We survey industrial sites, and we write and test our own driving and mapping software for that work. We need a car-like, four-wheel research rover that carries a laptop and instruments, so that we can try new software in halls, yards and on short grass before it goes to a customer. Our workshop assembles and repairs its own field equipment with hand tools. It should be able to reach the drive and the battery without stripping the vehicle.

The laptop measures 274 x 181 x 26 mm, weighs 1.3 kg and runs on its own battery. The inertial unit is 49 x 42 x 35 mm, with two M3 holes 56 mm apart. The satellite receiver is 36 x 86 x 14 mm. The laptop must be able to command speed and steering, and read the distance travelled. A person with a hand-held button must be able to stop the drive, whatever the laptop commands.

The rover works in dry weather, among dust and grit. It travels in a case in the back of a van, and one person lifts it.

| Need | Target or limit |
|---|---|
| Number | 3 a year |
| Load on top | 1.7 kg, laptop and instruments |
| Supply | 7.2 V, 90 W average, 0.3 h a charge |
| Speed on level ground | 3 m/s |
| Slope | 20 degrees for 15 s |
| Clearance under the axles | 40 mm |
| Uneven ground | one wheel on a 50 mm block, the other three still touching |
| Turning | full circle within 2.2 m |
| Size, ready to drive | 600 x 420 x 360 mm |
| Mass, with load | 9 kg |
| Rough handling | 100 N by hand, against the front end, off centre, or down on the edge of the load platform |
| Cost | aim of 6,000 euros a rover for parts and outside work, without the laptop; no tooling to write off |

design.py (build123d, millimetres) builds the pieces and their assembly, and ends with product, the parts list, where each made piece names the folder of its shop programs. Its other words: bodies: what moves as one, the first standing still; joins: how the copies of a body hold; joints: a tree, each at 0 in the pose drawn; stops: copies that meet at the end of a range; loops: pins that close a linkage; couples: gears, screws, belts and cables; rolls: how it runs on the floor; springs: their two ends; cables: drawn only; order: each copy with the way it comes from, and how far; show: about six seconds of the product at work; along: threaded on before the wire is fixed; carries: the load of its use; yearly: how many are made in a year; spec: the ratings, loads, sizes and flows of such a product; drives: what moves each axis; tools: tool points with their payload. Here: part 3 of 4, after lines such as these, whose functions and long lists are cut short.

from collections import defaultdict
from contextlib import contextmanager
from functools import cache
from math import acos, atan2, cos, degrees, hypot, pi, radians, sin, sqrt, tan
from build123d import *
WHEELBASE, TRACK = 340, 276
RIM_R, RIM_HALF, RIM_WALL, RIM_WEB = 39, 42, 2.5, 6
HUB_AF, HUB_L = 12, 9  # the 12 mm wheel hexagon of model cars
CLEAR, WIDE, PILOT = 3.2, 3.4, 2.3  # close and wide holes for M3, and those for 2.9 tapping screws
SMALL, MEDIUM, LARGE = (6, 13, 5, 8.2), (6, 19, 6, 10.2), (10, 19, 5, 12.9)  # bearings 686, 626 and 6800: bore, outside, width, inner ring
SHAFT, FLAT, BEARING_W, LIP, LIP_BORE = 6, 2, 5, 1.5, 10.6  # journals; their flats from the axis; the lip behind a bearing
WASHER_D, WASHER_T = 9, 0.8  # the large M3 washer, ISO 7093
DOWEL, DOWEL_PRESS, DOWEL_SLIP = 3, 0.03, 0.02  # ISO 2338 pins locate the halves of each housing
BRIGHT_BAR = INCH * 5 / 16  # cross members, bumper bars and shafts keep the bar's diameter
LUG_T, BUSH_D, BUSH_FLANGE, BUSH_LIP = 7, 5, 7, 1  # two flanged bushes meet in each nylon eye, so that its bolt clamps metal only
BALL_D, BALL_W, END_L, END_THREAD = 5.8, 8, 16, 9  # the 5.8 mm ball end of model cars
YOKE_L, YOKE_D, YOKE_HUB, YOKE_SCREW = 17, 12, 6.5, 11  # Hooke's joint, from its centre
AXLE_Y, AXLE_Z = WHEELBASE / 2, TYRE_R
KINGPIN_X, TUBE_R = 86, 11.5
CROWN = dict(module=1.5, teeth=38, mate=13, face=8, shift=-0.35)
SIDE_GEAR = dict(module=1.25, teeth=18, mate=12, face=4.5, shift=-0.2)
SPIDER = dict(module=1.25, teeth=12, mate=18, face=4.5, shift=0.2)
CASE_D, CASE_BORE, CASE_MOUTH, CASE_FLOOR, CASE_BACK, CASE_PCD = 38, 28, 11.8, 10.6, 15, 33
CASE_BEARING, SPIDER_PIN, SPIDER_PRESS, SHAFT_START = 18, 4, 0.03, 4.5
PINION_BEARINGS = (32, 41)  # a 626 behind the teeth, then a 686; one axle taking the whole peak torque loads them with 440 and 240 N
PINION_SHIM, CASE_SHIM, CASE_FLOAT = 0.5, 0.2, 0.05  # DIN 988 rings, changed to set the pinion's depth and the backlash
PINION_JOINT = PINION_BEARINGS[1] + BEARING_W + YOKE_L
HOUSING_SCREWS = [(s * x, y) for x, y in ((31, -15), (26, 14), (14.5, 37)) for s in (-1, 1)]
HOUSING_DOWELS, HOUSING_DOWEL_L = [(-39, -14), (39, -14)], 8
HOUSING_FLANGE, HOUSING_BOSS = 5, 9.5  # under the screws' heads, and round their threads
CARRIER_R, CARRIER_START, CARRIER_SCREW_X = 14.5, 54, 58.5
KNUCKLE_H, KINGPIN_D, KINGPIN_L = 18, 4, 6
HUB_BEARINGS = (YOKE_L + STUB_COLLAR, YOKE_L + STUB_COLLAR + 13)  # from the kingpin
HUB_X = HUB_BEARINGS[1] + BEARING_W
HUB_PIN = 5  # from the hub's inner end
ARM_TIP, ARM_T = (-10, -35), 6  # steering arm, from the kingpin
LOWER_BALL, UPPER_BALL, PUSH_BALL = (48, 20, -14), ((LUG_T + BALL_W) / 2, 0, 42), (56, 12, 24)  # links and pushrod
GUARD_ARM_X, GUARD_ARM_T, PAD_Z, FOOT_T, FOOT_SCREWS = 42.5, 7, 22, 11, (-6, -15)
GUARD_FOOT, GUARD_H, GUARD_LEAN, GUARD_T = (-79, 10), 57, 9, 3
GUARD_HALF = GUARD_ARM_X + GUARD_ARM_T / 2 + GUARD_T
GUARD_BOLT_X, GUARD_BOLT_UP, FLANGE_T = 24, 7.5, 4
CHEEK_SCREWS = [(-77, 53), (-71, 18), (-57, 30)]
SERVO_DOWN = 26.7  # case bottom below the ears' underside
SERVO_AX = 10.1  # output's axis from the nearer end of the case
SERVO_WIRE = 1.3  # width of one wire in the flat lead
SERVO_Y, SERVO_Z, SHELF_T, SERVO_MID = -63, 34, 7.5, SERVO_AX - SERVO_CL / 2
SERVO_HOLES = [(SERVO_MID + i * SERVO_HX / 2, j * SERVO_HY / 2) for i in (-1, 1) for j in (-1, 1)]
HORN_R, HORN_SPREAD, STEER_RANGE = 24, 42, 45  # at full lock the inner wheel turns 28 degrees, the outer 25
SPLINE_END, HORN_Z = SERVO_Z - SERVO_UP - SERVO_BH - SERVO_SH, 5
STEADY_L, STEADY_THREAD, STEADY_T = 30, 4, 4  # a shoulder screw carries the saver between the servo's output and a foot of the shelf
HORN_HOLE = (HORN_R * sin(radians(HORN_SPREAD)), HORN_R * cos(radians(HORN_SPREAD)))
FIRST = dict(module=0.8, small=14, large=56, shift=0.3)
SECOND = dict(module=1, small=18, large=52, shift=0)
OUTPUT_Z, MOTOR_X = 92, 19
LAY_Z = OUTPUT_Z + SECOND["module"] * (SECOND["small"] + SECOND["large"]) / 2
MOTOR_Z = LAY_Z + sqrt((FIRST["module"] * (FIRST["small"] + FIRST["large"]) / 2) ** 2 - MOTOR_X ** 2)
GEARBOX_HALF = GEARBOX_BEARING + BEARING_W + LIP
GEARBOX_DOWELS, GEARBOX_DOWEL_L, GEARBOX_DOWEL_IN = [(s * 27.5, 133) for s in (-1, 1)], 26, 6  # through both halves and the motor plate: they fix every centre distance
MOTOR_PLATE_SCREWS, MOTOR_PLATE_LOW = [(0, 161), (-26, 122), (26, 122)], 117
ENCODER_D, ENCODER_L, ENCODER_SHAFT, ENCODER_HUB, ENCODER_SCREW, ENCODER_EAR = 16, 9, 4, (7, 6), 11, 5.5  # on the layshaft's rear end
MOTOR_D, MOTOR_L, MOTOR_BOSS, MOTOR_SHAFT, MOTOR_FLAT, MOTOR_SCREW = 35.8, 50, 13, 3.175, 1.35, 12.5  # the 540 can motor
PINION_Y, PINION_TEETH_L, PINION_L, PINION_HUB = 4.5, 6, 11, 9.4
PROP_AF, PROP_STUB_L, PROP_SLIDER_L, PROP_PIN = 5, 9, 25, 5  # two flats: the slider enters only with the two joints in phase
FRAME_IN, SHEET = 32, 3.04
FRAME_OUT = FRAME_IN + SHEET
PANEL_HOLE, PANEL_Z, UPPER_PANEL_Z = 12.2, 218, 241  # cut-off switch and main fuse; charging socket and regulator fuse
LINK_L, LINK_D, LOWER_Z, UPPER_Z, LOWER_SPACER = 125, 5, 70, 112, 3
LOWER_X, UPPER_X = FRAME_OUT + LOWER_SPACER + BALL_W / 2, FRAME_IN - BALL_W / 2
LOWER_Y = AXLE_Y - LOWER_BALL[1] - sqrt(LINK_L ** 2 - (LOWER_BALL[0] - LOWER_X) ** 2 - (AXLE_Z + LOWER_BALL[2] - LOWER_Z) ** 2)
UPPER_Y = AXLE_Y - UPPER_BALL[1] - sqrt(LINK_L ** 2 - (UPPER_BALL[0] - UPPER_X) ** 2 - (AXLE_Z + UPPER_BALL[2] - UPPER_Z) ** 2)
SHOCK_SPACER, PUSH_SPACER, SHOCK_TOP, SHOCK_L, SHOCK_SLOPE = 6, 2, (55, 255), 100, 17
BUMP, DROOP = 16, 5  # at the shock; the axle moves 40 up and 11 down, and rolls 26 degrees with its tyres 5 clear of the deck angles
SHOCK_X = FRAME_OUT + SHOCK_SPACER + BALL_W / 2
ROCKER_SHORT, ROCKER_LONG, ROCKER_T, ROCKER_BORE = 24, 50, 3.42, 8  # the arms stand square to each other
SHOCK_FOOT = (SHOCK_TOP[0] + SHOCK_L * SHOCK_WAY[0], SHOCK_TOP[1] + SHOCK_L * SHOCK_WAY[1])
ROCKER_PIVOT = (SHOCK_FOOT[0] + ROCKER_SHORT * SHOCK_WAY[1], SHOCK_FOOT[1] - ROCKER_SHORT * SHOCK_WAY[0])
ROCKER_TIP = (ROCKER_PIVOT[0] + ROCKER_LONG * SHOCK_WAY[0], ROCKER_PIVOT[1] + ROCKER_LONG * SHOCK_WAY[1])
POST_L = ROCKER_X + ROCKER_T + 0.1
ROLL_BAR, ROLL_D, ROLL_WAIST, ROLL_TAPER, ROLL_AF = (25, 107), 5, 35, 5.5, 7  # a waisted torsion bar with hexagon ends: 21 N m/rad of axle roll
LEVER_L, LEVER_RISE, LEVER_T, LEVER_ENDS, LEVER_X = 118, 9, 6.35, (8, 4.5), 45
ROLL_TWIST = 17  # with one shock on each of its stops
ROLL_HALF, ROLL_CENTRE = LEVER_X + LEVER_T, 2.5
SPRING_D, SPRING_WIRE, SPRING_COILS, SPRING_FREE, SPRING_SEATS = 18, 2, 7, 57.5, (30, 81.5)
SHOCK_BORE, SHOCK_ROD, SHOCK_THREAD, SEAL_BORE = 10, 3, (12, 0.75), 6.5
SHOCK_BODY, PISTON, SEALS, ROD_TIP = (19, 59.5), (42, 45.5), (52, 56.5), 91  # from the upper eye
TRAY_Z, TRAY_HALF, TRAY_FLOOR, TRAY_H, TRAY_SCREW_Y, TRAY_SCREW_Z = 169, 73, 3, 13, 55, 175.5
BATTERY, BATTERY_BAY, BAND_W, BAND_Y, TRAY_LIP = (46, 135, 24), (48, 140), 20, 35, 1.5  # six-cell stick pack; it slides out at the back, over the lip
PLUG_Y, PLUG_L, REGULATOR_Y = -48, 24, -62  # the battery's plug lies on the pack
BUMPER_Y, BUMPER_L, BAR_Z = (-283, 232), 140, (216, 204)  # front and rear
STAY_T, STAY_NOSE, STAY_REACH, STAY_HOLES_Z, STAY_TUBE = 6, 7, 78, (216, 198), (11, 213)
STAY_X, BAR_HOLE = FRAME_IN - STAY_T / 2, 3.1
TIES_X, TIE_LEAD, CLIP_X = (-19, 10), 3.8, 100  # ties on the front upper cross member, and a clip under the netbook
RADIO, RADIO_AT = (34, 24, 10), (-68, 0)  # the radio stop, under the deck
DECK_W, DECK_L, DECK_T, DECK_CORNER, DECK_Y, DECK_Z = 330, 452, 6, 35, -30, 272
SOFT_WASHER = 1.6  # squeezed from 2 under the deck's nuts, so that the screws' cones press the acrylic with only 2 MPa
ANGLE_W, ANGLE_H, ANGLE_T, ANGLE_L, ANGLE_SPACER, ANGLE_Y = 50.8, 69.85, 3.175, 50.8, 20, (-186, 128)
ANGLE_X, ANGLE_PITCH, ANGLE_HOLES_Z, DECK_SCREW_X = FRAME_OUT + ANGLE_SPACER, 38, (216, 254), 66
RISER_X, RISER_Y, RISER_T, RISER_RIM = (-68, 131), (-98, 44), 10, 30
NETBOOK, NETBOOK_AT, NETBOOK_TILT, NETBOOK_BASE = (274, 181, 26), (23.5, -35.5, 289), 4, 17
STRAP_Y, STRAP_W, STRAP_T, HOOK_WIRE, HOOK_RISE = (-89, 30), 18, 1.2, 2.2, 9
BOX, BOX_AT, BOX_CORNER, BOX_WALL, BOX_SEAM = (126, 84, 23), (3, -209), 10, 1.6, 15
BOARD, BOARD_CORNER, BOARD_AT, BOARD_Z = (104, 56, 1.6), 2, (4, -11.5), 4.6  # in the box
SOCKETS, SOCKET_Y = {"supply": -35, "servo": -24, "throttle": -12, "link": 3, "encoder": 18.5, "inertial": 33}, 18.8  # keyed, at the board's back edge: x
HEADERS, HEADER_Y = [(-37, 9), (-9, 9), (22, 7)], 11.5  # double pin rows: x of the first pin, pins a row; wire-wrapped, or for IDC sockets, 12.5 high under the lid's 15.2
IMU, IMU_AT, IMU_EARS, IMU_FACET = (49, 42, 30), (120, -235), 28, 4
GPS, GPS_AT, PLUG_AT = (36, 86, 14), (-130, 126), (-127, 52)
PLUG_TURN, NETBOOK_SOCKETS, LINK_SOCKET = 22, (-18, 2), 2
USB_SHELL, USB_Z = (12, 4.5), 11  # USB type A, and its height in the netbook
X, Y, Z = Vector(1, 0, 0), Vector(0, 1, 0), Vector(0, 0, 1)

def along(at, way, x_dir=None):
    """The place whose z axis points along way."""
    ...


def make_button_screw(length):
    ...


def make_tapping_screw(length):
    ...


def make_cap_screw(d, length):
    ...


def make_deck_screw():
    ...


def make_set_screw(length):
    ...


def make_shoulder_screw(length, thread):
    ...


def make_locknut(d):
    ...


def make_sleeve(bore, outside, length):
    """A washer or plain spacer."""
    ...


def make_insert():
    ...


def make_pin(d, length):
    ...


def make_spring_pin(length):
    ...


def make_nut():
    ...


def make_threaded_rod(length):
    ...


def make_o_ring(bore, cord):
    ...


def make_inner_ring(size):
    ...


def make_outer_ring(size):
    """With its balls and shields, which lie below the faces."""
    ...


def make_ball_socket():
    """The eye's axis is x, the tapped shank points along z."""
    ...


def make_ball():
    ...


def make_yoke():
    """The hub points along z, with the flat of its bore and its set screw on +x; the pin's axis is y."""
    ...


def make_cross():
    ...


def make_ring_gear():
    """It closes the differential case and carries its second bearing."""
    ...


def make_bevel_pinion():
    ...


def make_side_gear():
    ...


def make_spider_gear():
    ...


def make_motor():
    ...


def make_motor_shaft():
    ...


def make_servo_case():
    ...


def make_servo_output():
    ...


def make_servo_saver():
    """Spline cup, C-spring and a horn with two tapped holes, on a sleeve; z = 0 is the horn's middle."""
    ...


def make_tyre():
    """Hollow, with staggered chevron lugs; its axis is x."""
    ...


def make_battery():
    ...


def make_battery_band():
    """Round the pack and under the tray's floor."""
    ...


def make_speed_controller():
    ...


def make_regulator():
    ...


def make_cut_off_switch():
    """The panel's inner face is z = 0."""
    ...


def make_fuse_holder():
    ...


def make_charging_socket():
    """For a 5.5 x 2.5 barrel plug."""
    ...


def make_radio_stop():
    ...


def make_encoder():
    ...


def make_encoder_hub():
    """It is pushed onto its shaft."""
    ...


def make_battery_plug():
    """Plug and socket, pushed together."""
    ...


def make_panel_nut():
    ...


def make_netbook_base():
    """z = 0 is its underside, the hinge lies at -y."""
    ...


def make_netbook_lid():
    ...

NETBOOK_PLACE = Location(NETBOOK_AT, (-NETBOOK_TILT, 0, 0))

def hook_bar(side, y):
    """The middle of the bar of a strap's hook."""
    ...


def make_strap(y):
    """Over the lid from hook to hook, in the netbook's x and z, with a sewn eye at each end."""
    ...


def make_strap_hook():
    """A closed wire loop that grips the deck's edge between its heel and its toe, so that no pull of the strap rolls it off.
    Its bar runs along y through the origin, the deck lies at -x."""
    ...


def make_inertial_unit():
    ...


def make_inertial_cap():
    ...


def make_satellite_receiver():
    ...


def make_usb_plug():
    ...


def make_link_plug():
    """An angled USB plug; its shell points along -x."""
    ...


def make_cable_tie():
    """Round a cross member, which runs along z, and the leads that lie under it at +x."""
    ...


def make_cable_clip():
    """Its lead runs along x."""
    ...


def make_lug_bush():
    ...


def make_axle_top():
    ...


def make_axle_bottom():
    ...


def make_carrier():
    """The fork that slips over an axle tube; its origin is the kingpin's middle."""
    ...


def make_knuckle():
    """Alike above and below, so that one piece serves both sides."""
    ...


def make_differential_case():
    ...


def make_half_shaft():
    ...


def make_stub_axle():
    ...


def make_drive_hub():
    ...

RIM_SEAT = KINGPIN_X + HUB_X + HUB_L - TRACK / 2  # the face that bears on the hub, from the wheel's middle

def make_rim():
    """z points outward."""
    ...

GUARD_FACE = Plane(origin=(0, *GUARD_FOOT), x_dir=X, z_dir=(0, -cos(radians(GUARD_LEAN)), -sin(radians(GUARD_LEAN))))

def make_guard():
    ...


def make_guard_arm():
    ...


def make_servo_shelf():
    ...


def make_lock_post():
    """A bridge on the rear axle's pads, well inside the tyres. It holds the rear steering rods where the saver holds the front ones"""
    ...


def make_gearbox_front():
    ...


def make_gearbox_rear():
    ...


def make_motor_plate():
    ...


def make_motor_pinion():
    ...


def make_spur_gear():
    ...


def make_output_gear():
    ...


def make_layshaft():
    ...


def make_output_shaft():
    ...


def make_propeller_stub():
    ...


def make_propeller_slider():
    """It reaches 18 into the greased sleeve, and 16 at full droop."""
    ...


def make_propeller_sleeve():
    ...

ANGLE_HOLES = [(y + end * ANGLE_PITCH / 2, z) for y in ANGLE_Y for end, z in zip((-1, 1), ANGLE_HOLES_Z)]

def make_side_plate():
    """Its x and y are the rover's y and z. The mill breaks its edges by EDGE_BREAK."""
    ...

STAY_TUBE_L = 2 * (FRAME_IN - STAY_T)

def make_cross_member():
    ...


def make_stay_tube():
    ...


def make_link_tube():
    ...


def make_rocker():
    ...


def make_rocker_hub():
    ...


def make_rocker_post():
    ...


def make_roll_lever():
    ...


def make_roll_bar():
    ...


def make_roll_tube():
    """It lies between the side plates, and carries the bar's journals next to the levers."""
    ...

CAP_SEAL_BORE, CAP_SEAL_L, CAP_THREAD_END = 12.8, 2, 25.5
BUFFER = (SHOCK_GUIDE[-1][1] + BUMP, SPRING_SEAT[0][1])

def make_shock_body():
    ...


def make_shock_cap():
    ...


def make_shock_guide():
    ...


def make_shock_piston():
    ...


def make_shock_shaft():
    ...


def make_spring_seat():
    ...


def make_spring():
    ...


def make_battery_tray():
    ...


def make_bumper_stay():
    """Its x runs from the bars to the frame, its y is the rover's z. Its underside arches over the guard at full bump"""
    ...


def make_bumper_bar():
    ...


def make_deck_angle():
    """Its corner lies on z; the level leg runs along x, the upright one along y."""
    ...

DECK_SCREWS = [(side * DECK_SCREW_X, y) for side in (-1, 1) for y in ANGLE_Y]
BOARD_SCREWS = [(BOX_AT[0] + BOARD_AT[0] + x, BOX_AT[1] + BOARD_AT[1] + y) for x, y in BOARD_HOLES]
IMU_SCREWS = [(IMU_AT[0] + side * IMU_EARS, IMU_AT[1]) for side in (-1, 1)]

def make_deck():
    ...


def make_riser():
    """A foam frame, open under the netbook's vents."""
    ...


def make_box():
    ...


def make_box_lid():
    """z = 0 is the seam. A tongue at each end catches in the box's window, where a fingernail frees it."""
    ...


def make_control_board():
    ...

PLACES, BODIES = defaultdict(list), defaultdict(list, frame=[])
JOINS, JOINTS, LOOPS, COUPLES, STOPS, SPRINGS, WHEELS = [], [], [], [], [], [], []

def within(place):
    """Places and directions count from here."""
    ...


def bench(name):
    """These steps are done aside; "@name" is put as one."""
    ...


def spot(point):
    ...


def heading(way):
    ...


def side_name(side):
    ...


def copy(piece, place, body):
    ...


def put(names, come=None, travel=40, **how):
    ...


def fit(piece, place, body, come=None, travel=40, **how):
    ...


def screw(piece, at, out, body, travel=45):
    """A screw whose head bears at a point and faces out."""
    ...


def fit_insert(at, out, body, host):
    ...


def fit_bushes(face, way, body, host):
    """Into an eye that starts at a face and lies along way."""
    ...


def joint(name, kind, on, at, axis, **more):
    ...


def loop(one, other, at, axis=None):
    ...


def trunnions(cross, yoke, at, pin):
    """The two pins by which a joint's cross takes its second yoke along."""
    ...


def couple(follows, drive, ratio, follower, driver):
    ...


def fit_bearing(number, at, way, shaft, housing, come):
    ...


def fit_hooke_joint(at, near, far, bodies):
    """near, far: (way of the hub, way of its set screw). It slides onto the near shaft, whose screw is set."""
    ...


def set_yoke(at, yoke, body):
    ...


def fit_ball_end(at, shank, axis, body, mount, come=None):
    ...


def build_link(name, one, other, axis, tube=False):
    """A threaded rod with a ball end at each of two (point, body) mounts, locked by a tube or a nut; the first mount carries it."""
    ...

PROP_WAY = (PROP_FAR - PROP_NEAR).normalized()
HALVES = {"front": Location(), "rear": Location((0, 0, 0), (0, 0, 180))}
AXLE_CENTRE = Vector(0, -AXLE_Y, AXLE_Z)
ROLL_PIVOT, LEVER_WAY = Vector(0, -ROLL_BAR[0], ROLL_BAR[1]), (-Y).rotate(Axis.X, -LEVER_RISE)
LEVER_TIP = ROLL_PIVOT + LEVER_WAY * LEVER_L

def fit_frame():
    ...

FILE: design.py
def fit_motors():
    """In through the side plate's window, then forward onto the dowels and into mesh."""
    put("@motor set", [Y * (GEARBOX_HALF - PINION_Y + 0.3), X * 120])
    for x, z in MOTOR_PLATE_SCREWS:
        screw("Tapping screw 2.9x9.5", (x, GEARBOX_HALF + SHEET, z), Y, "frame", 70)
    place = along((0, GEARBOX_HALF + SHEET, LAY_Z), Y, X)
    put([copy("Encoder", place, "frame"), hub := copy("Encoder hub", place, "layshaft")], Y, 70)
    JOINS.append([hub, "Layshaft-1", "press"])
    for side in (-1, 1):
        screw("Screw M2x8", (side * ENCODER_SCREW, GEARBOX_HALF + SHEET + ENCODER_EAR, LAY_Z), Y, "frame", 70)


def fit_battery():
    """In from the back, under the bumper. It is charged in place, and comes out only to be renewed."""
    place = Location((0, 0, TRAY_Z + TRAY_FLOOR))
    pack = fit("Battery", place, "frame", [Z * (TRAY_LIP + 0.2), Y * 330])
    band = fit("Battery band", place * Location((0, BAND_Y, 0)), "frame", in_place="wound")
    plug = fit("Battery plug", place * Location((0, PLUG_Y, BATTERY[2])), "frame", [Z * 3, X * 200])
    JOINS.extend([[band, pack, "tie"], [band, "Battery tray-1", "tie"], [plug, pack, "rests"]])  # the plug hangs on its four stiff leads


def build_differential(end):
    """With its pinion, half shafts, bearings and joints, ready to be laid in the housing."""
    axle, case, pinion = f"{end} axle", f"{end} differential", f"{end} pinion"
    joint(pinion, "hinge", axle, (0, PINION_BEARINGS[0], 0), Y)
    joint(case, "hinge", axle, (0, 0, 0), X)
    with bench(f"{end} pinion set") as pinion_set:
        small = fit("Bevel pinion", along((0, 0, 0), Y, X), pinion)
        fit("Pinion shim", along((0, PINION_BEARINGS[0] - PINION_SHIM, 0), Y), pinion, Y, 30)
        for number, y in zip((626, 686), PINION_BEARINGS):
            fit_bearing(number, (0, y, 0), Y, pinion, axle, Y)
        at, cross, slider = Vector(0, PINION_JOINT, 0), f"{end} axle cross", f"{end} propeller slide"
        pins = fit_hooke_joint(at, (-Y, Z), (-PROP_WAY, X), (pinion, cross, slider))
        fit("Propeller slider", along(at - PROP_WAY * YOKE_L, -PROP_WAY, X), slider, -PROP_WAY, 15)
        set_yoke(at, (-PROP_WAY, X), slider)
        joint(slider, "slide", f"{end} propeller sleeve", at - PROP_WAY * (YOKE_L + PROP_SLIDER_L - 8), PROP_WAY)
        joint(cross, "hinge", slider, at, pins[1])
        trunnions(cross, pinion, at, pins[0])
    with bench(f"{end} differential set") as group:
        shell = fit("Differential case", along((0, 0, 0), X, Z), case)
        shafts = {side: f"{end} {side_name(side)} half shaft" for side in (1, -1)}
        gears = {1: fit("Side gear", along((0, 0, 0), X, Z), shafts[1], -X)}
        spiders = {}
        for side, name in ((1, f"{end} upper spider"), (-1, f"{end} lower spider")):
            spiders[name] = fit("Spider gear", along((0, 0, 0), Z * side, X) * Location((0, 0, 0), (0, 0, 180 / SPIDER["teeth"])), name, -X)
            joint(name, "hinge", case, Z * side * 11, Z * side)
        JOINS.append([fit("Pin 4x36", Location((0, 0, -18)), case, Z), shell, "press"])
        gears[-1] = fit("Side gear", along((0, 0, 0), -X, Z), shafts[-1], -X)
        ring = fit("Ring gear", along((0, 0, 0), -X, Y), case, -X)
        for k in range(4):
            angle = radians(45 + 90 * k)
            screw("Screw M2x8", (-CASE_BACK, CASE_PCD / 2 * cos(angle), CASE_PCD / 2 * sin(angle)), -X, case)
        for side in (1, -1):
            way = X * side
            fit("Case shim", along(way * CASE_BEARING, way), case, way, 10)
            fit_bearing(6800, way * (CASE_BEARING + CASE_SHIM), way, case, axle, way)
            fit("Half shaft", along((0, 0, 0), way, Z), shafts[side], way, 25)
            fit_bearing(686, way * (KINGPIN_X - YOKE_L), -way, shafts[side], axle, way)
            joint(shafts[side], "hinge", case, way * CASE_BEARING, X)
            cross, wheel = wheel_bodies(end, side)
            pins = fit_hooke_joint(way * KINGPIN_X, (-way, Z), (way, Y), (shafts[side], cross, wheel))
            joint(cross, "hinge", shafts[side], way * KINGPIN_X, pins[0])
            trunnions(cross, wheel, way * KINGPIN_X, pins[1])
        put(pinion_set, Y)
    couple(case, pinion, CROWN["mate"] / CROWN["teeth"], ring, small)
    for name, spider in spiders.items():
        couple(name, shafts[1], -SIDE_GEAR["teeth"] / SPIDER["teeth"], spider, gears[1])
    couple(shafts[-1], name, SPIDER["teeth"] / SIDE_GEAR["teeth"], gears[-1], spider)
    return group


def wheel_bodies(end, side):
    return [f"{end} {side_name(side)} {body}" for body in ("cross", "wheel")]


def knuckle_body(end, side):
    return f"front {side_name(side)} knuckle" if end == "front" else "rear axle"


def fit_knuckle(end, side):
    way, axle, knuckle, wheel = X * side, f"{end} axle", knuckle_body(end, side), wheel_bodies(end, side)[1]
    centre, place = way * KINGPIN_X, Location((side * KINGPIN_X, 0, 0), (0, 90 - 90 * side, 0))
    fit("Carrier", place, axle, way, 50)
    for up in (1, -1):
        screw("Tapping screw 2.9x9.5", way * CARRIER_SCREW_X + Z * up * (CARRIER_R + 0.5), Z * up, axle)
    with bench(f"{end} {side_name(side)} hub") as hub:
        body = fit("Knuckle", place, knuckle)
        for up in (Z, -Z):
            fit_insert(centre + up * KNUCKLE_H, up, knuckle, body)
        fit_bushes(centre + mirrored(side, *ARM_TIP, -LUG_T / 2), Z, knuckle, body)
        for x, come in zip(HUB_BEARINGS, (-way, way)):
            fit_bearing(686, centre + way * x, way, wheel, knuckle, come)
        stub = fit("Stub axle", along(centre, way, Y), wheel, -way, 70)
        fit("Drive hub", along(centre + way * HUB_X, way, Y), wheel, way)
        JOINS.append([fit("Spring pin 12", along(centre + way * (HUB_X + HUB_PIN) - Y * HUB_AF / 2, Y), wheel, Y), stub, "press"])
    put(hub, way)
    set_yoke(centre, (way, Y), wheel)
    for up in (1, -1):
        screw("Kingpin", centre + Z * up * KNUCKLE_H, Z * up, knuckle)
    if end == "front":
        joint(knuckle, "hinge", axle, centre, Z)
    joint(wheel, "hinge", knuckle, centre + way * HUB_X, X)


def build_guard(axle, horn):
    """With its arms, the servo and the saver."""
    with bench("guard set") as group:
        fit("Guard", Location(), axle)
        fit("Servo shelf", Location(), axle, Y)
        for side in (-1, 1):
            at = GUARD_FACE.from_local_coords((side * GUARD_BOLT_X, GUARD_BOLT_UP))
            fit("Locknut M3", along(at - GUARD_FACE.z_dir * (GUARD_T + FLANGE_T), -GUARD_FACE.z_dir, X), axle, -GUARD_FACE.y_dir)
            screw("Screw M3x12", at, GUARD_FACE.z_dir, axle)
        fit("Servo saver", Location((0, SERVO_Y, HORN_Z)), horn, Y)
        place = along((0, SERVO_Y, SERVO_Z), -Z, X)
        put([copy("Servo", place, axle), copy("Servo output", place, horn)], Z, 60)
        for x, y in SERVO_HOLES:
            screw("Tapping screw 2.9x9.5", (x, SERVO_Y + y, SERVO_Z), Z, axle)
        screw("Steady screw", (0, SERVO_Y, SPLINE_END), -Z, horn)
        joint(horn, "hinge", axle, (0, SERVO_Y, SPLINE_END), Z, range=[-STEER_RANGE, STEER_RANGE])
        for side in (-1, 1):
            fit("Guard arm", Location((side * GUARD_ARM_X, 0, 0)), axle, Y, 60)
            for y, z in CHEEK_SCREWS:
                screw("Tapping screw 2.9x9.5", (side * GUARD_HALF, y, z), X * side, axle)
    return group


def build_lock(axle):
    with bench("lock set") as group:
        post = fit("Lock post", Location(), axle)
        for side in (-1, 1):
            fit_insert((side * HORN_HOLE[0], SERVO_Y + HORN_HOLE[1], HORN_Z + side * ARM_T / 2), Z * side, axle, post)
    return group


def fit_steering(end):
    axle, horn = f"{end} axle", "steering" if end == "front" else "rear axle"
    put(build_guard(axle, horn) if end == "front" else build_lock(axle), [Z * 45], 60)
    for side in (-1, 1):
        for y in FOOT_SCREWS:
            screw("Tapping screw 2.9x19", (side * GUARD_ARM_X, y, PAD_Z + FOOT_T + 1), Z, axle)
    for side in (-1, 1):  # the rods cross, one above the horn and one below
        up, knuckle = Z * -side, knuckle_body(end, side)
        inner = Vector(-side * HORN_HOLE[0], SERVO_Y + HORN_HOLE[1], HORN_Z)
        outer = Vector(side * (KINGPIN_X + ARM_TIP[0]), ARM_TIP[1], 0)
        rod = f"{side_name(side)} steering rod" if end == "front" else None
        group = build_link(rod or f"{side_name(side)} lock rod", (inner + up * (ARM_T + BALL_W) / 2, horn), (outer + up * (LUG_T + BALL_W) / 2, knuckle), Z)
        put(group, up if side > 0 else [Z, X * -110])
        screw("Screw M3x14", inner + up * (ARM_T / 2 + BALL_W), up, horn, 60)
        screw("Screw M3x20", outer + up * (LUG_T / 2 + BALL_W), up, knuckle)
        fit("Locknut M3", along(outer - up * LUG_T / 2, -up), knuckle, -up)


def mirrored(side, x, y, z):
    return Vector(side * x, y, z)


def build_axle(end):
    """Complete, with its links, which are laid out from the frame."""
    axle = f"{end} axle"
    with bench(f"{end} axle set") as group:
        with within(Location(AXLE_CENTRE)):
            differential = build_differential(end)
            with bench(f"{end} axle top set") as top_set:
                top = fit("Axle top", Location(), axle)
                for ball, way in ((Vector(UPPER_BALL), -X), *[(mirrored(side, *PUSH_BALL), X * -side) for side in (-1, 1)]):
                    fit_bushes(ball + way * BALL_W / 2, way, axle, top)
            bottom = fit("Axle bottom", Location(), axle)
            for side in (-1, 1):
                fit_bushes(mirrored(side, LOWER_BALL[0] - BALL_W / 2, *LOWER_BALL[1:]), X * -side, axle, bottom)
            for x, y in HOUSING_DOWELS:
                JOINS.append([fit("Pin 3x8", Location((x, y, 3 - HOUSING_DOWEL_L)), axle, Z), bottom, "press"])
            put(differential, Z, 70)
            put(top_set, Z)
            for x, y in HOUSING_SCREWS:
                screw("Tapping screw 2.9x13", (x, y, HOUSING_FLANGE), Z, axle, 60)
            for side in (-1, 1):
                fit_knuckle(end, side)
            fit_steering(end)
        for side in (-1, 1):
            way, name = X * side, side_name(side)
            low, high = [AXLE_CENTRE + mirrored(side, *ball) for ball in (LOWER_BALL, UPPER_BALL)]
            put(build_link(f"{end} lower link {name}", (mirrored(side, LOWER_X, -LOWER_Y, LOWER_Z), "frame"), (low, axle), X, tube=True), -Z)
            put(build_link(f"{end} upper link {name}", (mirrored(side, UPPER_X, -UPPER_Y, UPPER_Z), "frame"), (high, axle), X, tube=True), Z)
            tip = mirrored(side, LEVER_X - SHOCK_SPACER - BALL_W / 2, LEVER_TIP.Y, LEVER_TIP.Z)
            put(build_link(f"{end} drop link {name}", (tip, f"{end} roll lever {name}"), (low - way * (BALL_W + LUG_T), axle), X), [Y * 4, Z * 100])
            fit("Locknut M3", along(low - way * (1.5 * BALL_W + LUG_T), -way), axle, -Z)
            screw("Screw M3x30", low + way * BALL_W / 2, way, axle, 110)
        screw("Screw M3x30", high + X * BALL_W / 2, X, axle, 110)
        fit("Locknut M3", along(high - X * (2 * UPPER_BALL[0] + BALL_W / 2), -X), axle, [X * -8, Z * 30])
    return group

def build_shock(corner, top, way, rocker):
    body, rod, place = f"{corner} shock", f"{corner} shock rod", along(top, way, X)
    with bench(f"{corner} shock set") as group, within(place):
        tube = fit("Shock body", Location(), body)
        for k in (0, 1):
            fit("O ring 3x2", Location((0, 0, SEALS[0] + 1.1 + 2.2 * k)), body, Z, 15)
        guide = fit("Shock guide", Location(), body, Z, 15)
        JOINS.append([guide, tube, "press"])
        with bench(f"{corner} piston set") as piston_set:
            shaft = fit("Shock shaft", Location(), rod)
            piston = fit("Shock piston", Location(), rod, -Z, 10)  # flush with the shaft's end
            JOINS.append([piston, shaft, "glue"])  # high-strength threadlocker, cured before the oil goes in
        put(piston_set, -Z, 80)
        with bench(f"{corner} cap set") as cap:
            fit("Shock cap", Location(), body)
            fit("O ring 10x1.5", Location((0, 0, SHOCK_BODY[0] + CAP_SEAL_L / 2)), body, Z, 10)
        put(cap, -Z, 15)
        bump = fit("Bump stop", Location((0, 0, BUFFER[0])), rod, Z, 20)
        JOINS.append([bump, shaft, "press"])
        spring = fit("Spring", Location((0, 0, SPRING_SEATS[0])), body, Z, 70)
        fit("Spring seat", Location(), rod, Z, 20)
        fit_ball_end(Vector(), Z, X, body, "frame", -Z)
        fit_ball_end(Z * SHOCK_L, -Z, X, rod, rocker, Z)
        joint(body, "ball", "frame", (0, 0, 0), Z)
        joint(rod, "slide", body, Z * SEALS[0], Z, range=[-BUMP, DROOP], lifted=True)
        loop(rod, rocker, Z * SHOCK_L)
        STOPS.extend([{"joint": rod, "at": -BUMP, "between": [bump, guide]}, {"joint": rod, "at": DROOP, "between": [piston, tube]}])
        SPRINGS.append({"copy": spring, "from": [body, spot(Z * SPRING_SEATS[0])], "to": [rod, spot(Z * SPRING_SEATS[1])]})
    return group


def fit_suspension(end):
    axle, levers = f"{end} axle", [f"{end} roll lever {side_name(side)}" for side in (-1, 1)]
    pivot, up = ROLL_PIVOT, LEVER_WAY.cross(X)
    bar = fit("Roll bar", along(pivot, X, up), levers[0], X, 110)
    joint(levers[0], "hinge", "frame", pivot, X)
    joint(levers[1], "hinge", levers[0], pivot + X * ROLL_HALF, X, range=[-ROLL_TWIST, ROLL_TWIST], flexes=bar, lifted=True)  # the bar twists all along, and the shocks' stops end its range
    put(build_axle(end), PROP_WAY, 150)
    for side, lever in zip((-1, 1), levers):
        way, corner = X * side, f"{end} {side_name(side)}"
        rocker = f"{corner} rocker"
        fit("Spacer 3", along(mirrored(side, FRAME_OUT, -LOWER_Y, LOWER_Z), way), "frame", -Z)
        screw("Screw M3x20", mirrored(side, LOWER_X + BALL_W / 2, -LOWER_Y, LOWER_Z), way, "frame")
        fit("Locknut M3", along(mirrored(side, UPPER_X - BALL_W / 2, -UPPER_Y, UPPER_Z), -way), "frame", -Z, 70)
        screw("Screw M3x16", mirrored(side, FRAME_OUT, -UPPER_Y, UPPER_Z), way, "frame")
        middle = pivot + way * (LEVER_X + LEVER_T / 2)
        fit("Roll lever", along(middle + X * LEVER_T / 2, -X, LEVER_WAY), lever, way)
        screw("Set screw M3x4", middle + up * (ROLL_AF / 2 + 4), up, lever, 30)
        fit("Spacer 6", along(LEVER_TIP + way * LEVER_X, -way), lever, Z, 20)
        fit("Locknut M3", along(LEVER_TIP + way * (LEVER_X - SHOCK_SPACER - BALL_W), -way), lever, Z, 20)
        screw("Screw M3x30", LEVER_TIP + way * ROLL_HALF, way, lever)
        top, foot, centre, tip = [mirrored(side, SHOCK_X, -y, z) for y, z in (SHOCK_TOP, SHOCK_FOOT, ROCKER_PIVOT, ROCKER_TIP)]
        low, outward = AXLE_CENTRE + mirrored(side, *PUSH_BALL), (foot - top).normalized()
        with bench(f"{corner} rocker set") as group:
            plate, post = fit("Rocker", along(centre + way * (BALL_W + ROCKER_T) / 2 + X * ROCKER_T / 2, -X, outward), rocker), along(centre - way * (SHOCK_X - FRAME_OUT), way)
            JOINS.append([fit("Rocker hub", post, rocker, -way, 10), plate, "press"])
            fit("Rocker post", post, "frame", -way, 20)
            put(build_shock(corner, top, outward, rocker), -way)
            screw("Screw M3x12", foot - way * BALL_W / 2, -way, rocker)
            fit("Spacer 2", along(tip + way * BALL_W / 2, -way), rocker, -way)
            put(build_link(f"{corner} pushrod", (tip - way * PUSH_SPACER, rocker), (low, axle), X), -way)
            screw("Screw M3x14", tip - way * (PUSH_SPACER + BALL_W / 2), -way, rocker)
        joint(rocker, "hinge", "frame", centre, X)
        fit("Spacer 6", along(top - way * (SHOCK_X - FRAME_OUT), way), "frame", way)
        put(group, [way * 10, Z * 30, way * 90])
        at = mirrored(side, FRAME_OUT + POST_L, centre.Y, centre.Z)
        fit("Washer M3", along(at, way), "frame", way)
        screw("Screw M3x30", at + way * WASHER_T, way, "frame")
        screw("Screw M3x25", top + way * BALL_W / 2, way, "frame")
        fit("Locknut M3", along(low - way * (BALL_W / 2 + LUG_T), -way), axle, [way * -14, Z * 14, Y * -30, Z * 40])
        screw("Screw M3x20", low + way * BALL_W / 2, way, axle, 110)


def fit_bumpers():
    for (end, half), y in zip(HALVES.items(), BUMPER_Y):
        with within(half * Location((0, -abs(y), 0))):
            with bench(f"{end} bumper") as group:
                fit("Stay tube", along((-STAY_TUBE_L / 2, *STAY_TUBE), X), "frame")
                for side in (-1, 1):
                    fit("Bumper stay", along((side * STAY_X, 0, 0), X, Y), "frame", X * side)
                    screw("Screw M3x14", (side * FRAME_IN, *STAY_TUBE), X * side, "frame")
                for z in BAR_Z:
                    fit("Bumper bar", along((0, 0, z), X, Z), "frame", X, 110)
                for side in (-1, 1):
                    screw("Tapping screw 2.9x22", (side * STAY_X, 0, BAR_Z[1] - STAY_NOSE), -Z, "frame")
            put(group, -Y)
            for side in (-1, 1):
                for z in STAY_HOLES_Z:
                    if (end, z) != ("front", ANGLE_HOLES_Z[0]):  # that one is the deck angle's bolt
                        fit("Locknut M3", along((side * (FRAME_IN - STAY_T), STAY_REACH, z), X * -side), "frame", [X * -side * 10, Y * -30, Z * 70])
                        screw("Screw M3x14", (side * FRAME_OUT, STAY_REACH, z), X * side, "frame")


def fit_wheels():
    for end, y in (("front", -AXLE_Y), ("rear", AXLE_Y)):
        for side in (-1, 1):
            way, centre, wheel = X * side, Vector(side * TRACK / 2, y, AXLE_Z), wheel_bodies(end, side)[1]
            with bench(f"{end} {side_name(side)} wheel set") as group:
                rim = fit("Rim", along(centre, way, Y), wheel)
                tyre = fit("Tyre", Location(centre), wheel, way, 100)
            JOINS.append([tyre, rim, "glue"])
            WHEELS.append([wheel, tyre])
            put(group, way, 80)
            fit("Washer M4", along(centre + way * (RIM_SEAT + RIM_WEB), way), wheel, way, 60)
            fit("Locknut M4", along(centre + way * (RIM_SEAT + RIM_WEB + 0.8), way), wheel, way, 60)


TIE_BAR, LINK_Y = "Cross member-7", RISER_Y[0] - 4  # the member at the front deck angles; where the link lead runs
SPACER_WAYS = [[Y * -70], [Y * -100], [Z * -12, Y * -60], [Y * 70]]


def fit_deck():
    under = DECK_Z - DECK_T
    with bench("deck set") as group:
        deck = fit("Deck", Location((0, 0, under)), "frame")
        for side in (-1, 1):
            for y in ANGLE_Y:
                fit("Deck angle", along((side * ANGLE_X, y, under), Y * side, X * side), "frame", -Z)
        for x, y in DECK_SCREWS:
            screw("Screw M4x16", (x, y, DECK_Z - 0.12), Z, "frame")
            fit("Soft washer", along((x, y, under - ANGLE_T), -Z), "frame", -Z)
            fit("Locknut M4", along((x, y, under - ANGLE_T - SOFT_WASHER), -Z), "frame", -Z)
        box = fit("Box", Location((*BOX_AT, DECK_Z)), "frame", Z)
        fit("Control board", Location((BOX_AT[0] + BOARD_AT[0], BOX_AT[1] + BOARD_AT[1], DECK_Z + BOARD_Z)), "frame", Z)
        put([copy("Inertial unit", Location((*IMU_AT, DECK_Z)), "frame"), copy("Inertial cap", Location((IMU_AT[0] + 3, IMU_AT[1] + 1, DECK_Z + IMU[2])), "frame")], Z)
        for x, y in BOARD_SCREWS + IMU_SCREWS:
            fit("Nylon washer", along((x, y, under), -Z), "frame", -Z)
            if (x, y) in BOARD_SCREWS:  # from below, for beside the deck angle there is room only for a key
                screw("Screw M3x20", (x, y, under - 0.5), -Z, "frame")
                fit("Locknut M3", Location((x, y, DECK_Z + BOARD_Z + BOARD[2])), "frame", Z)
            else:
                screw("Screw M3x14", (x, y, DECK_Z + 2.5), Z, "frame")
                fit("Locknut M3", along((x, y, under - 0.5), -Z), "frame", -Z)
        JOINS.append([fit("Radio stop", along((*RADIO_AT, under), -Z, X), "frame", -Z), deck, "glue"])  # foam tape, undrawn
    put(group, Z, 90)
    for side in (-1, 1):
        for k, (y, z) in enumerate(ANGLE_HOLES):  # each spacer is held between plate and angle until its bolt is through
            fit("Spacer 20", along((side * FRAME_OUT, y, z), X * side), "frame", SPACER_WAYS[k])
            if not k:
                fit("Locknut M3", along((side * (FRAME_IN - STAY_T), y, z), X * -side), "frame", [X * -side * 10, Z * 18, Y * -100])
            screw("Screw M3x35" if k else "Screw M3x40", (side * (ANGLE_X + ANGLE_T), y, z), X * side, "frame", 100)
    for x in TIES_X:
        JOINS.append([fit("Cable tie", along((x, *ANGLE_HOLES[1]), -X, -Z), "frame", in_place="tied"), TIE_BAR, "tie"])
    JOINS.append([fit("Cable clip", Location((CLIP_X, LINK_Y, DECK_Z)), "frame", Z), deck, "glue"])
    JOINS.append([fit("Box lid", Location((*BOX_AT, DECK_Z + BOX_SEAM)), "frame", Z), box, "snap"])
    JOINS.append([fit("Satellite receiver", Location((*GPS_AT, DECK_Z)), "frame", Z), deck, "glue"])  # foam tape, undrawn
    JOINS.append([fit("USB plug", Location((*PLUG_AT, DECK_Z), (0, 0, PLUG_TURN)), "frame", Z), deck, "rests"])
    riser = fit("Riser", Location((sum(RISER_X) / 2, sum(RISER_Y) / 2, DECK_Z)), "frame", Z)
    base, lid = copy("Netbook base", NETBOOK_PLACE, "frame"), copy("Netbook lid", NETBOOK_PLACE * Location((0, 0, NETBOOK_BASE)), "frame")
    put([base, lid], Z)
    JOINS.extend([[riser, deck, "glue"], [base, riser, "rests"]])
    JOINS.append([fit("Link plug", NETBOOK_PLACE * Location((NETBOOK[0] / 2, LINK_SOCKET, USB_Z)), "frame", X), base, "press"])  # the socket's springs grip it
    for piece, y in zip(("Front strap", "Rear strap"), STRAP_Y):
        hooks = [fit("Strap hook", Location(hook_bar(side, y), (0, 0, 90 - 90 * side)), "frame", X * side) for side in (-1, 1)]
        across = (NETBOOK_PLACE.inverse() * Location(hook_bar(1, y))).position.Y
        strap = fit(piece, NETBOOK_PLACE * Location((0, across, 0)), "frame", in_place="tied")  # stretched by a fifth over the lid, and hooked
        JOINS.extend([[strap, lid, "tie"], *[[strap, hook, "linked"] for hook in hooks]])


def placed(piece, shape):
    return [place * shape for place in PLACES[piece]]


fit_frame()
fit_motors()
fit_bumpers()
for half_name, half_place in HALVES.items():
    with within(half_place):
        fit_suspension(half_name)
fit_wheels()
fit_deck()
fit_battery()
BODIES["rear axle"] += BODIES.pop("left lock rod") + BODIES.pop("right lock rod")  # they lock the rear knuckles, so all of these move with the axle

# ================================================================ Wiring; under the deck
CABLES, TWIST_PITCH = [], 20


def cable(d, colour, points, bodies=()):
    """Through points on the frame; the last ones ride on the bodies that are named."""
    points = [Vector(point) for point in points]
    ways = [((b - a).normalized()) for a, b in zip(points, points[1:])]
    tangents = [(a + b).normalized() for a, b in zip([ways[0], *ways], [*ways, ways[-1]])]
    on = ["frame"] * (len(points) - len(bodies)) + list(bodies)
    CABLES.append({"d": d, "finish": f"{colour} plastic", "through": [[body, spot(point), heading(way)] for body, point, way in zip(on, points, tangents)]})


def twisted(points, tail=(), body="front axle"):
    """A three-wire pulse lead: signal, 6 V and ground. Its tail runs side by side."""
    path, cores = Edge.make_spline([Vector(point) for point in points]), ([], [], [])
    steps, normal = round(4 * path.length / TWIST_PITCH), Z
    for step in range(steps + 1):
        at, way = path.position_at(step / steps), path.tangent_at(step / steps)
        normal = (normal - way * normal.dot(way)).normalized()
        for k, core in enumerate(cores):
            core.append(at + normal.rotate(Axis((0, 0, 0), way), 90 * step + 120 * k) * 0.8)
    for k, (core, colour) in enumerate(sorted(zip(cores, ("yellow", "red", "black")), key=lambda wire: -wire[0][-1].Y)):
        cable(SERVO_WIRE, colour, core + [Vector(point) + Y * (1 - k) * SERVO_WIRE for point in tail], [body] * len(tail))


def on_board(x, y, high):
    return Vector(BOX_AT[0] + BOARD_AT[0] + x, BOX_AT[1] + BOARD_AT[1] + y, DECK_Z + BOARD_Z + BOARD[2] + high)


def out_of_box(socket, x, shift=0):
    """From a socket of the board to the notch in the box's back wall."""
    start = on_board(SOCKETS[socket] + shift, SOCKET_Y, 3)
    return [start, start + Y * 11, (x, BOX_AT[1] + BOX[1] / 2 - 4, DECK_Z + BOX_SEAM - 3)]


def under_tie(x, way, shift=0):
    """Along the cross member, through a tie."""
    y, z = ANGLE_HOLES[1]
    return [(x + way * step, y + shift, z - (BRIGHT_BAR + TIE_LEAD) / 2) for step in (-4, 0, 4)]


def wire_traction():
    plug, gap = TRAY_Z + TRAY_FLOOR + BATTERY[2] + 4, FRAME_IN - 2.8
    for side, colour in ((-1, "red"), (1, "black")):
        cable(3, colour, [(side * 17, -BATTERY[1] / 2, 186), (side * 18, -76, 186), (side * 17, -86, 188), (side * 12, -92, 197), (side * 6, -86, 205), (side * 4, -74, 204), (side * 4, PLUG_Y - PLUG_L / 2, plug)])
        terminal = GEARBOX_HALF + SHEET + MOTOR_L + 5
        for y, z, back, colour, end in ((-22, 187, 80, "yellow", [(21, 80, 168), (MOTOR_X, terminal, MOTOR_Z + 12)]), (-29, 191, 85, "blue", [(27, 86, 156), (24, 82, 143), (MOTOR_X, terminal, MOTOR_Z - 11.6)])):
            cable(2.8, colour, [mirrored(side, *p) for p in [(18, y, 149), (25.5, y, 154), (gap, y, 165), (gap, y + 1, z - 11), (gap - 1, y + 13, z), (gap - 1, 64, z), (27, back - 1, z - 8), *end]])
    cable(3, "red", [(-4, PLUG_Y + PLUG_L / 2, plug), (-6, -27, 203), (-13, -19, 211), (-19.5, -13, PANEL_Z - 1)])
    cable(3, "red", [(-7, -1, PANEL_Z), (8, -8.5, PANEL_Z)])
    cable(3, "red", [(8, 9, PANEL_Z - 2), (9, 7, 208), (18, -3, 200), (28.5, -26, 197), (gap, -39, 185), (gap, -40, 160), (27, -34, 139), (18, -27, 132)])
    cable(3, "black", [(4, PLUG_Y + PLUG_L / 2, plug), (6.5, -26, 202), (16, -21, 206), (25.5, -27, 206), (gap, -43, 191), (gap, -45, 158), (27, -38, 133), (18, -27, 124)])
    cable(3, "red", [(15, -4, UPPER_PANEL_Z), (8, -7, 237), (5, -10, 228), (7, -9, PANEL_Z + 2)])  # charging socket
    cable(3, "black", [(15, 4, UPPER_PANEL_Z), (8, 7, 246), (3, -2, 252), (3, -17, 241), (2, -22, 217), (3, -28, 206), (4, PLUG_Y + PLUG_L / 2, plug + 2)])
    cable(3, "red", [(7, 9, PANEL_Z + 2), (0, 9, 227), (-2, 5, 237), (-7, 1, UPPER_PANEL_Z)])  # to the regulator's fuse
    cable(2.4, "black", [(RADIO_AT[0] + RADIO[0] / 2, -6, DECK_Z - DECK_T - 5), (-45, -12, 258), (-40, -25, 244), (-33, -33, 229), (-27, -38, 211), (-gap, -41, 187), (-gap, -42, 160), (-29, -40, 136), (-25, -31, 128), (-18, -27, 128)])


def wire_deck():
    for k, colour in enumerate(("red", "black")):
        y, z = REGULATOR_Y + 3 - 6 * k, TRAY_Z - 4
        source = [(13, -33.5, 123), (17, -46, 128), (26, y, 146), (28, y, 159)] if k else [(-19.5, -13, UPPER_PANEL_Z), (-14, -30, 232), (8, -56, 222), (24, -72, 205), (28.5, -79, 186), (29, -77, 168), (28, y - 4, z - 1)]
        cable(1.8, colour, [*source, (21, y, z)])
        x = 2.2 * k - 8.8
        cable(1.8, colour, [*out_of_box("supply", x, 4 * k - 2), (x, -160, 281), (x, -156, 270), (x - 1, -157 - k, 257), (-11 + k, -162 - 1.8 * k, 249.5), *under_tie(TIES_X[0], -1, 0.95 - 1.9 * k), (-27.5 - 2 * k, -160, 245), (-20 - 2 * k, -141, 232), (-10 - 2 * k, -105, 205), (x - 10, -86 - 4 * k, 170), (-28 + 2 * k, y - 12, z - k - 1), (-21, y, z)])
    twisted([*out_of_box("throttle", 2), (1, -160, 285), (-6, -149, 286), (-14, -137, 283), (-22, -130, 273), (-25, -122, 250), (-26, -104, 200), (-27, -88, 158), (-26, -58, 141), (-25, -36, 138), (-18, -27, 138)])
    lead = AXLE_CENTRE + Vector(SERVO_AX, SERVO_Y, SERVO_Z + SERVO_DOWN - 4)
    twisted([*out_of_box("servo", -2.8), (-2.8, -160, 281), (-2, -156, 270), (-1, -157, 257), (2, -163, 250), *under_tie(TIES_X[1], 1), (19, -173, 246.5), (20, -192, 249), (20, -216, 257), (22, -230, 248), (22.5, -232, 215), (26, -232, 187), (31, -232, 172)],
            [lead + Vector(23, 0, 11), lead + Vector(12, 0, 0), lead])
    plug, floor, front = (NETBOOK_PLACE * Location((NETBOOK[0] / 2 + 3, LINK_SOCKET, USB_Z - 12))).position, DECK_Z + 1.8, LINK_Y
    cable(3, "black", [*out_of_box("link", 6.6), (6.6, -160, 280), (7, -153.5, 270), (10, -143, 259), (17, -124, 262), (27, front - 4, floor), (45, front, floor), (CLIP_X - 7, front, floor + 1), (CLIP_X + 7, front, floor + 1), (127, front - 1, floor), (143, front + 14, floor), (152, -66, floor), (159, -49, floor + 0.5), (plug.X, plug.Y - 4, 280), plug])
    cable(2.4, "#e8e4dc", [*out_of_box("inertial", 45), (50, -163, 285), (62, -161, 287), (80, -166, 288), (97, -184, 284), (104, -203, 279), (105, IMU_AT[1] + IMU[1] / 2, 278)])
    cable(2.4, "black", [*out_of_box("encoder", 25), (25, -160, 281), (25, -152, 270), (23, -135, 250), (8, -90, 238), (-6, -50, 244), (-9, -20, 253), (-9, 10, 253), (-9, 35, 236), (-22, 55, 208), (-28.5, 72, 197), (-28.5, 90, 186), (-22, 95, 166), (-7, 92, 145), (0, 78, 129), (0, 50, LAY_Z), (0, GEARBOX_HALF + SHEET + ENCODER_L, LAY_Z)])
    cable(2.6, "#c8c4bc", [(GPS_AT[0] + 7, GPS_AT[1] - 32, DECK_Z + 9), (-124, 87, 280), (-133, 78, 277), (Location((*PLUG_AT, DECK_Z), (0, 0, PLUG_TURN)) * Location((0, 21, 4))).position])
    for k in range(4):  # wire-wrapped on the pins, they patch the controller's outputs to spare channels
        start, end = [on_board(x, HEADER_Y + 1.27, 8) for x in (HEADERS[0][0] + 2.54 * k, HEADERS[1][0] + 2.54 * (7 - k))]
        cable(1.2, "red", [start, start + Vector(-1, 6, 4.5), (-37 + 4 * k, -184, 290), (-29 + 4 * k, -172 - 2 * k, 290.5), (-9, -176 - 1.5 * k, 290 - k % 2), (13 - 3 * k, -177 - 2 * k, 290.5), end + Vector(1, 7, 4.5), end])


wire_traction()
wire_deck()

if __name__ == "__main__":
    assembly = Compound(children=[
        *placed("Deck", make_deck()),  # Deck
        *placed("Deck angle", make_deck_angle()),  # Deck angle
        *placed("Riser", make_riser()),  # Riser
        *placed("Box", make_box()),  # Box
        *placed("Box lid", make_box_lid()),  # Box lid
        *placed("Control board", make_control_board()),  # Control board
        *placed("Side plate", make_side_plate()),  # Side plate
        *placed("Cross member", make_cross_member()),  # Cross member
        *placed("Stay tube", make_stay_tube()),  # Stay tube
        *placed("Bumper stay", make_bumper_stay()),  # Bumper stay
        *placed("Bumper bar", make_bumper_bar()),  # Bumper bar
        *placed("Battery tray", make_battery_tray()),  # Battery tray
        *placed("Gearbox front", make_gearbox_front()),  # Gearbox front
        *placed("Gearbox rear", make_gearbox_rear()),  # Gearbox rear
        *placed("Motor plate", make_motor_plate()),  # Motor plate
        *placed("Motor pinion", make_motor_pinion()),  # Motor pinion
        *placed("Spur gear", make_spur_gear()),  # Spur gear
        *placed("Layshaft", make_layshaft()),  # Layshaft
        *placed("Output gear", make_output_gear()),  # Output gear
        *placed("Output shaft", make_output_shaft()),  # Output shaft
        *placed("Propeller stub", make_propeller_stub()),  # Propeller stub
        *placed("Propeller slider", make_propeller_slider()),  # Propeller slider
        *placed("Propeller sleeve", make_propeller_sleeve()),  # Propeller sleeve
        *placed("Axle top", make_axle_top()),  # Axle top
        *placed("Axle bottom", make_axle_bottom()),  # Axle bottom
        *placed("Lug bush", make_lug_bush()),  # Lug bush
        *placed("Differential case", make_differential_case()),  # Differential case
        *placed("Half shaft", make_half_shaft()),  # Half shaft
        *placed("Carrier", make_carrier()),  # Carrier
        *placed("Knuckle", make_knuckle()),  # Knuckle
        *placed("Stub axle", make_stub_axle()),  # Stub axle
        *placed("Drive hub", make_drive_hub()),  # Drive hub
        *placed("Rim", make_rim()),  # Rim
        *placed("Guard", make_guard()),  # Guard
        *placed("Guard arm", make_guard_arm()),  # Guard arm
        *placed("Servo shelf", make_servo_shelf()),  # Servo shelf
        *placed("Lock post", make_lock_post()),  # Lock post
        *placed("Link tube", make_link_tube()),  # Link tube
        *placed("Rocker", make_rocker()),  # Rocker
        *placed("Rocker hub", make_rocker_hub()),  # Rocker hub
        *placed("Rocker post", make_rocker_post()),  # Rocker post
        *placed("Roll lever", make_roll_lever()),  # Roll lever
        *placed("Roll bar", make_roll_bar()),  # Roll bar
        *placed("Roll tube", make_roll_tube()),  # Roll tube
        *placed("Shock body", make_shock_body()),  # Shock body
        *placed("Shock cap", make_shock_cap()),  # Shock cap
        *placed("Shock guide", make_shock_guide()),  # Shock guide
        *placed("Shock piston", make_shock_piston()),  # Shock piston
        *placed("Shock shaft", make_shock_shaft()),  # Shock shaft
        *placed("Spring seat", make_spring_seat()),  # Spring seat
        *placed("Spring", make_spring()),  # Spring
        *placed("Tyre", make_tyre()),  # Tyre
        *placed("Ring gear", make_ring_gear()),  # Ring gear
        *placed("Bevel pinion", make_bevel_pinion()),  # Bevel pinion
        *placed("Side gear", make_side_gear()),  # Side gear
        *placed("Spider gear", make_spider_gear()),  # Spider gear
        *placed("Joint yoke", make_yoke()),  # Joint yoke
        *placed("Joint cross", make_cross()),  # Joint cross
        *placed("Ball socket", make_ball_socket()),  # Ball socket
        *placed("Ball", make_ball()),  # Ball
        *placed("Motor", make_motor()),  # Motor
        *placed("Motor shaft", make_motor_shaft()),  # Motor shaft
        *placed("Servo", make_servo_case()),  # Servo
        *placed("Servo output", make_servo_output()),  # Servo output
        *placed("Servo saver", make_servo_saver()),  # Servo saver
        *placed("Battery", make_battery()),  # Battery
        *placed("Battery band", make_battery_band()),  # Battery band
        *placed("Battery plug", make_battery_plug()),  # Battery plug
        *placed("Speed controller", make_speed_controller()),  # Speed controller
        *placed("Regulator", make_regulator()),  # Regulator
        *placed("Cut off switch", make_cut_off_switch()),  # Cut off switch
        *placed("Fuse holder", make_fuse_holder()),  # Fuse holder
        *placed("Regulator fuse holder", make_fuse_holder()),  # Regulator fuse holder
        *placed("Charging socket", make_charging_socket()),  # Charging socket
        *placed("Radio stop", make_radio_stop()),  # Radio stop
        *placed("Encoder", make_encoder()),  # Encoder
        *placed("Encoder hub", make_encoder_hub()),  # Encoder hub
        *placed("Panel nut", make_panel_nut()),  # Panel nut
        *placed("Netbook base", make_netbook_base()),  # Netbook base
        *placed("Netbook lid", make_netbook_lid()),  # Netbook lid
        *placed("Front strap", make_strap(STRAP_Y[0])),  # Front strap
        *placed("Rear strap", make_strap(STRAP_Y[1])),  # Rear strap
        *placed("Strap hook", make_strap_hook()),  # Strap hook
        *placed("Inertial unit", make_inertial_unit()),  # Inertial unit
        *placed("Inertial cap", make_inertial_cap()),  # Inertial cap
        *placed("Link plug", make_link_plug()),  # Link plug
        *placed("Satellite receiver", make_satellite_receiver()),  # Satellite receiver
        *placed("USB plug", make_usb_plug()),  # USB plug
        *placed("Bearing 686 inner", make_inner_ring(SMALL)),  # Bearing 686 inner
        *placed("Bearing 686 outer", make_outer_ring(SMALL)),  # Bearing 686 outer
        *placed("Bearing 626 inner", make_inner_ring(MEDIUM)),  # Bearing 626 inner
        *placed("Bearing 626 outer", make_outer_ring(MEDIUM)),  # Bearing 626 outer
        *placed("Bearing 6800 inner", make_inner_ring(LARGE)),  # Bearing 6800 inner
        *placed("Bearing 6800 outer", make_outer_ring(LARGE)),  # Bearing 6800 outer
        *placed("Kingpin", make_shoulder_screw(KINGPIN_L, 7)),  # Kingpin
        *placed("Steady screw", make_shoulder_screw(STEADY_L, STEADY_THREAD)),  # Steady screw
        *placed("Screw M3x6", make_button_screw(6)),  # Screw M3x6
        *placed("Screw M3x12", make_button_screw(12)),  # Screw M3x12
        *placed("Screw M3x14", make_button_screw(14)),  # Screw M3x14
        *placed("Screw M3x16", make_button_screw(16)),  # Screw M3x16
        *placed("Screw M3x20", make_button_screw(20)),  # Screw M3x20
        *placed("Screw M3x25", make_button_screw(25)),  # Screw M3x25
        *placed("Screw M3x30", make_button_screw(30)),  # Screw M3x30
        *placed("Screw M3x35", make_button_screw(35)),  # Screw M3x35
        *placed("Screw M2x8", make_cap_screw(2, 8)),  # Screw M2x8
        *placed("Screw M3x40", make_cap_screw(3, 40)),  # Screw M3x40
        *placed("Screw M4x16", make_deck_screw()),  # Screw M4x16
        *placed("Tapping screw 2.9x9.5", make_tapping_screw(9.5)),  # Tapping screw 2.9x9.5
        *placed("Tapping screw 2.9x13", make_tapping_screw(13)),  # Tapping screw 2.9x13
        *placed("Tapping screw 2.9x19", make_tapping_screw(19)),  # Tapping screw 2.9x19
        *placed("Tapping screw 2.9x22", make_tapping_screw(22)),  # Tapping screw 2.9x22
        *placed("Set screw M3x3", make_set_screw(3)),  # Set screw M3x3
        *placed("Set screw M3x4", make_set_screw(4)),  # Set screw M3x4
        *placed("Locknut M3", make_locknut(3)),  # Locknut M3
        *placed("Locknut M4", make_locknut(4)),  # Locknut M4
        *placed("Insert M3", make_insert()),  # Insert M3
        *placed("Washer M3", make_sleeve(CLEAR, WASHER_D, WASHER_T)),  # Washer M3
        *placed("Washer M4", make_sleeve(4.3, 9, 0.8)),  # Washer M4
        *placed("Nylon washer", make_sleeve(CLEAR, 7, 0.5)),  # Nylon washer
        *placed("Pinion shim", make_sleeve(SHAFT, 12, PINION_SHIM)),  # Pinion shim
        *placed("Case shim", make_sleeve(LARGE[0], 16, CASE_SHIM)),  # Case shim
        *placed("Spacer 2", make_sleeve(CLEAR, 6, PUSH_SPACER)),  # Spacer 2
        *placed("Spacer 3", make_sleeve(CLEAR, 6, LOWER_SPACER)),  # Spacer 3
        *placed("Spacer 6", make_sleeve(CLEAR, 6, SHOCK_SPACER)),  # Spacer 6
        *placed("Spacer 20", make_sleeve(CLEAR, 6, ANGLE_SPACER)),  # Spacer 20
        *placed("Pin 4x36", make_pin(SPIDER_PIN, 36)),  # Pin 4x36
        *placed("Pin 3x8", make_pin(DOWEL, HOUSING_DOWEL_L)),  # Pin 3x8
        *placed("Pin 3x26", make_pin(DOWEL, GEARBOX_DOWEL_L)),  # Pin 3x26
        *placed("Nut M3", make_nut()),  # Nut M3
        *placed("Spring pin 12", make_spring_pin(12)),  # Spring pin 12
        *placed("Spring pin 16", make_spring_pin(16)),  # Spring pin 16
        *placed("Soft washer", make_sleeve(4.3, 9, SOFT_WASHER)),  # Soft washer
        *placed("Cable tie", make_cable_tie()),  # Cable tie
        *placed("Cable clip", make_cable_clip()),  # Cable clip
        *placed("Threaded rod 45", make_threaded_rod(45)),  # Threaded rod 45
        *placed("Threaded rod 75", make_threaded_rod(75)),  # Threaded rod 75
        *placed("Threaded rod 110", make_threaded_rod(110)),  # Threaded rod 110
        *placed("Bump stop", make_sleeve(SHOCK_ROD - 0.2, 8, BUFFER[1] - BUFFER[0])),  # Bump stop
        *placed("O ring 3x2", make_o_ring(3, 2)),  # O ring 3x2
        *placed("O ring 10x1.5", make_o_ring(10, 1.5)),  # O ring 10x1.5
    ])


def made(folder, material, finish, **more):
    return {"folder": folder, "material": material, "finish": finish, **more}


def unit(name, material, finish, grams, **more):
    return {"bought": name, "material": material, "finish": finish, "grams": grams, **more}


def thread(male, d, pitch, start, end):
    return {"male": male, "d": d, "pitch": pitch, "from": list(start), "to": list(end)}


MOTOR, SERVO = "small brushed DC motor 540, 7.2 V, 16000 rpm", "hobby servo standard 60 g, digital, 180 deg, 2 N m"
HOOKE_JOINT, BALL_END = "universal joint, 12 mm, 6 x 5 D bores with M3 set screws", "ball end M3 with 5.8 mm hollow ball"
NETBOOK_NAME, IMU_NAME = "10 inch netbook with its own battery", "inertial measuring unit 5 V 80 mA, I2C"
ENCODER = "magnetic kit encoder 16 mm, 4 mm push-on hub, two channels, 64 counts a turn, 5 V 15 mA"

GEARBOX_RATIO = FIRST["large"] / FIRST["small"] * SECOND["large"] / SECOND["small"]
TORQUE_CONSTANT, CURRENT_LIMIT = 0.0043, 36  # N m/A of a motor; A for the pair
RATED, PEAK, STALL = [round(2 * motor * GEARBOX_RATIO * 0.9, 2) for motor in (0.03, TORQUE_CONSTANT * CURRENT_LIMIT / 2, 0.2)]  # N m at the gearbox's output, which loses a tenth
SHOW = [(500, {}, 1.2), (800, {"steering": 42}, 0.8), (1200, {"steering": -42}, 1.2), (1500, {}, 0.7), (1700, {"front": (-12, -7)}, 0.6), (2000, {}, 0.6), (2300, {"rear": (-12, -7)}, 0.6), (2500, {}, 0.6)]

product = {
    "name": "Four-wheel research rover with netbook",
    "yearly": 3,
    "pieces": {
        "Deck": made("deck", "acrylic", "clear"),
        "Deck angle": made("deck_angle", "aluminium 6063-T6", "plain aluminium"),
        "Riser": made("riser", "foam", "black foam"),
        "Box": made("box", "resin", "#8fa0e6 clear plastic"),
        "Box lid": made("box_lid", "resin", "#8fa0e6 clear plastic"),
        "Control board": made("control_board", "FR4", "#12808a plastic"),
        "Side plate": made("side_plate", "aluminium 6061-T6", "plain aluminium"),
        "Cross member": made("cross_member", "aluminium 6061-T6", "plain aluminium"),
        "Stay tube": made("stay_tube", "aluminium 6061-T6", "plain aluminium"),
        "Bumper stay": made("bumper_stay", "PA12", "black plastic"),
        "Bumper bar": made("bumper_bar", "aluminium 6061-T6", "#141416 paint"),
        "Battery tray": made("battery_tray", "PA12", "black plastic"),
        "Gearbox front": made("gearbox_front", "PA12", "black plastic"),
        "Gearbox rear": made("gearbox_rear", "PA12", "black plastic"),
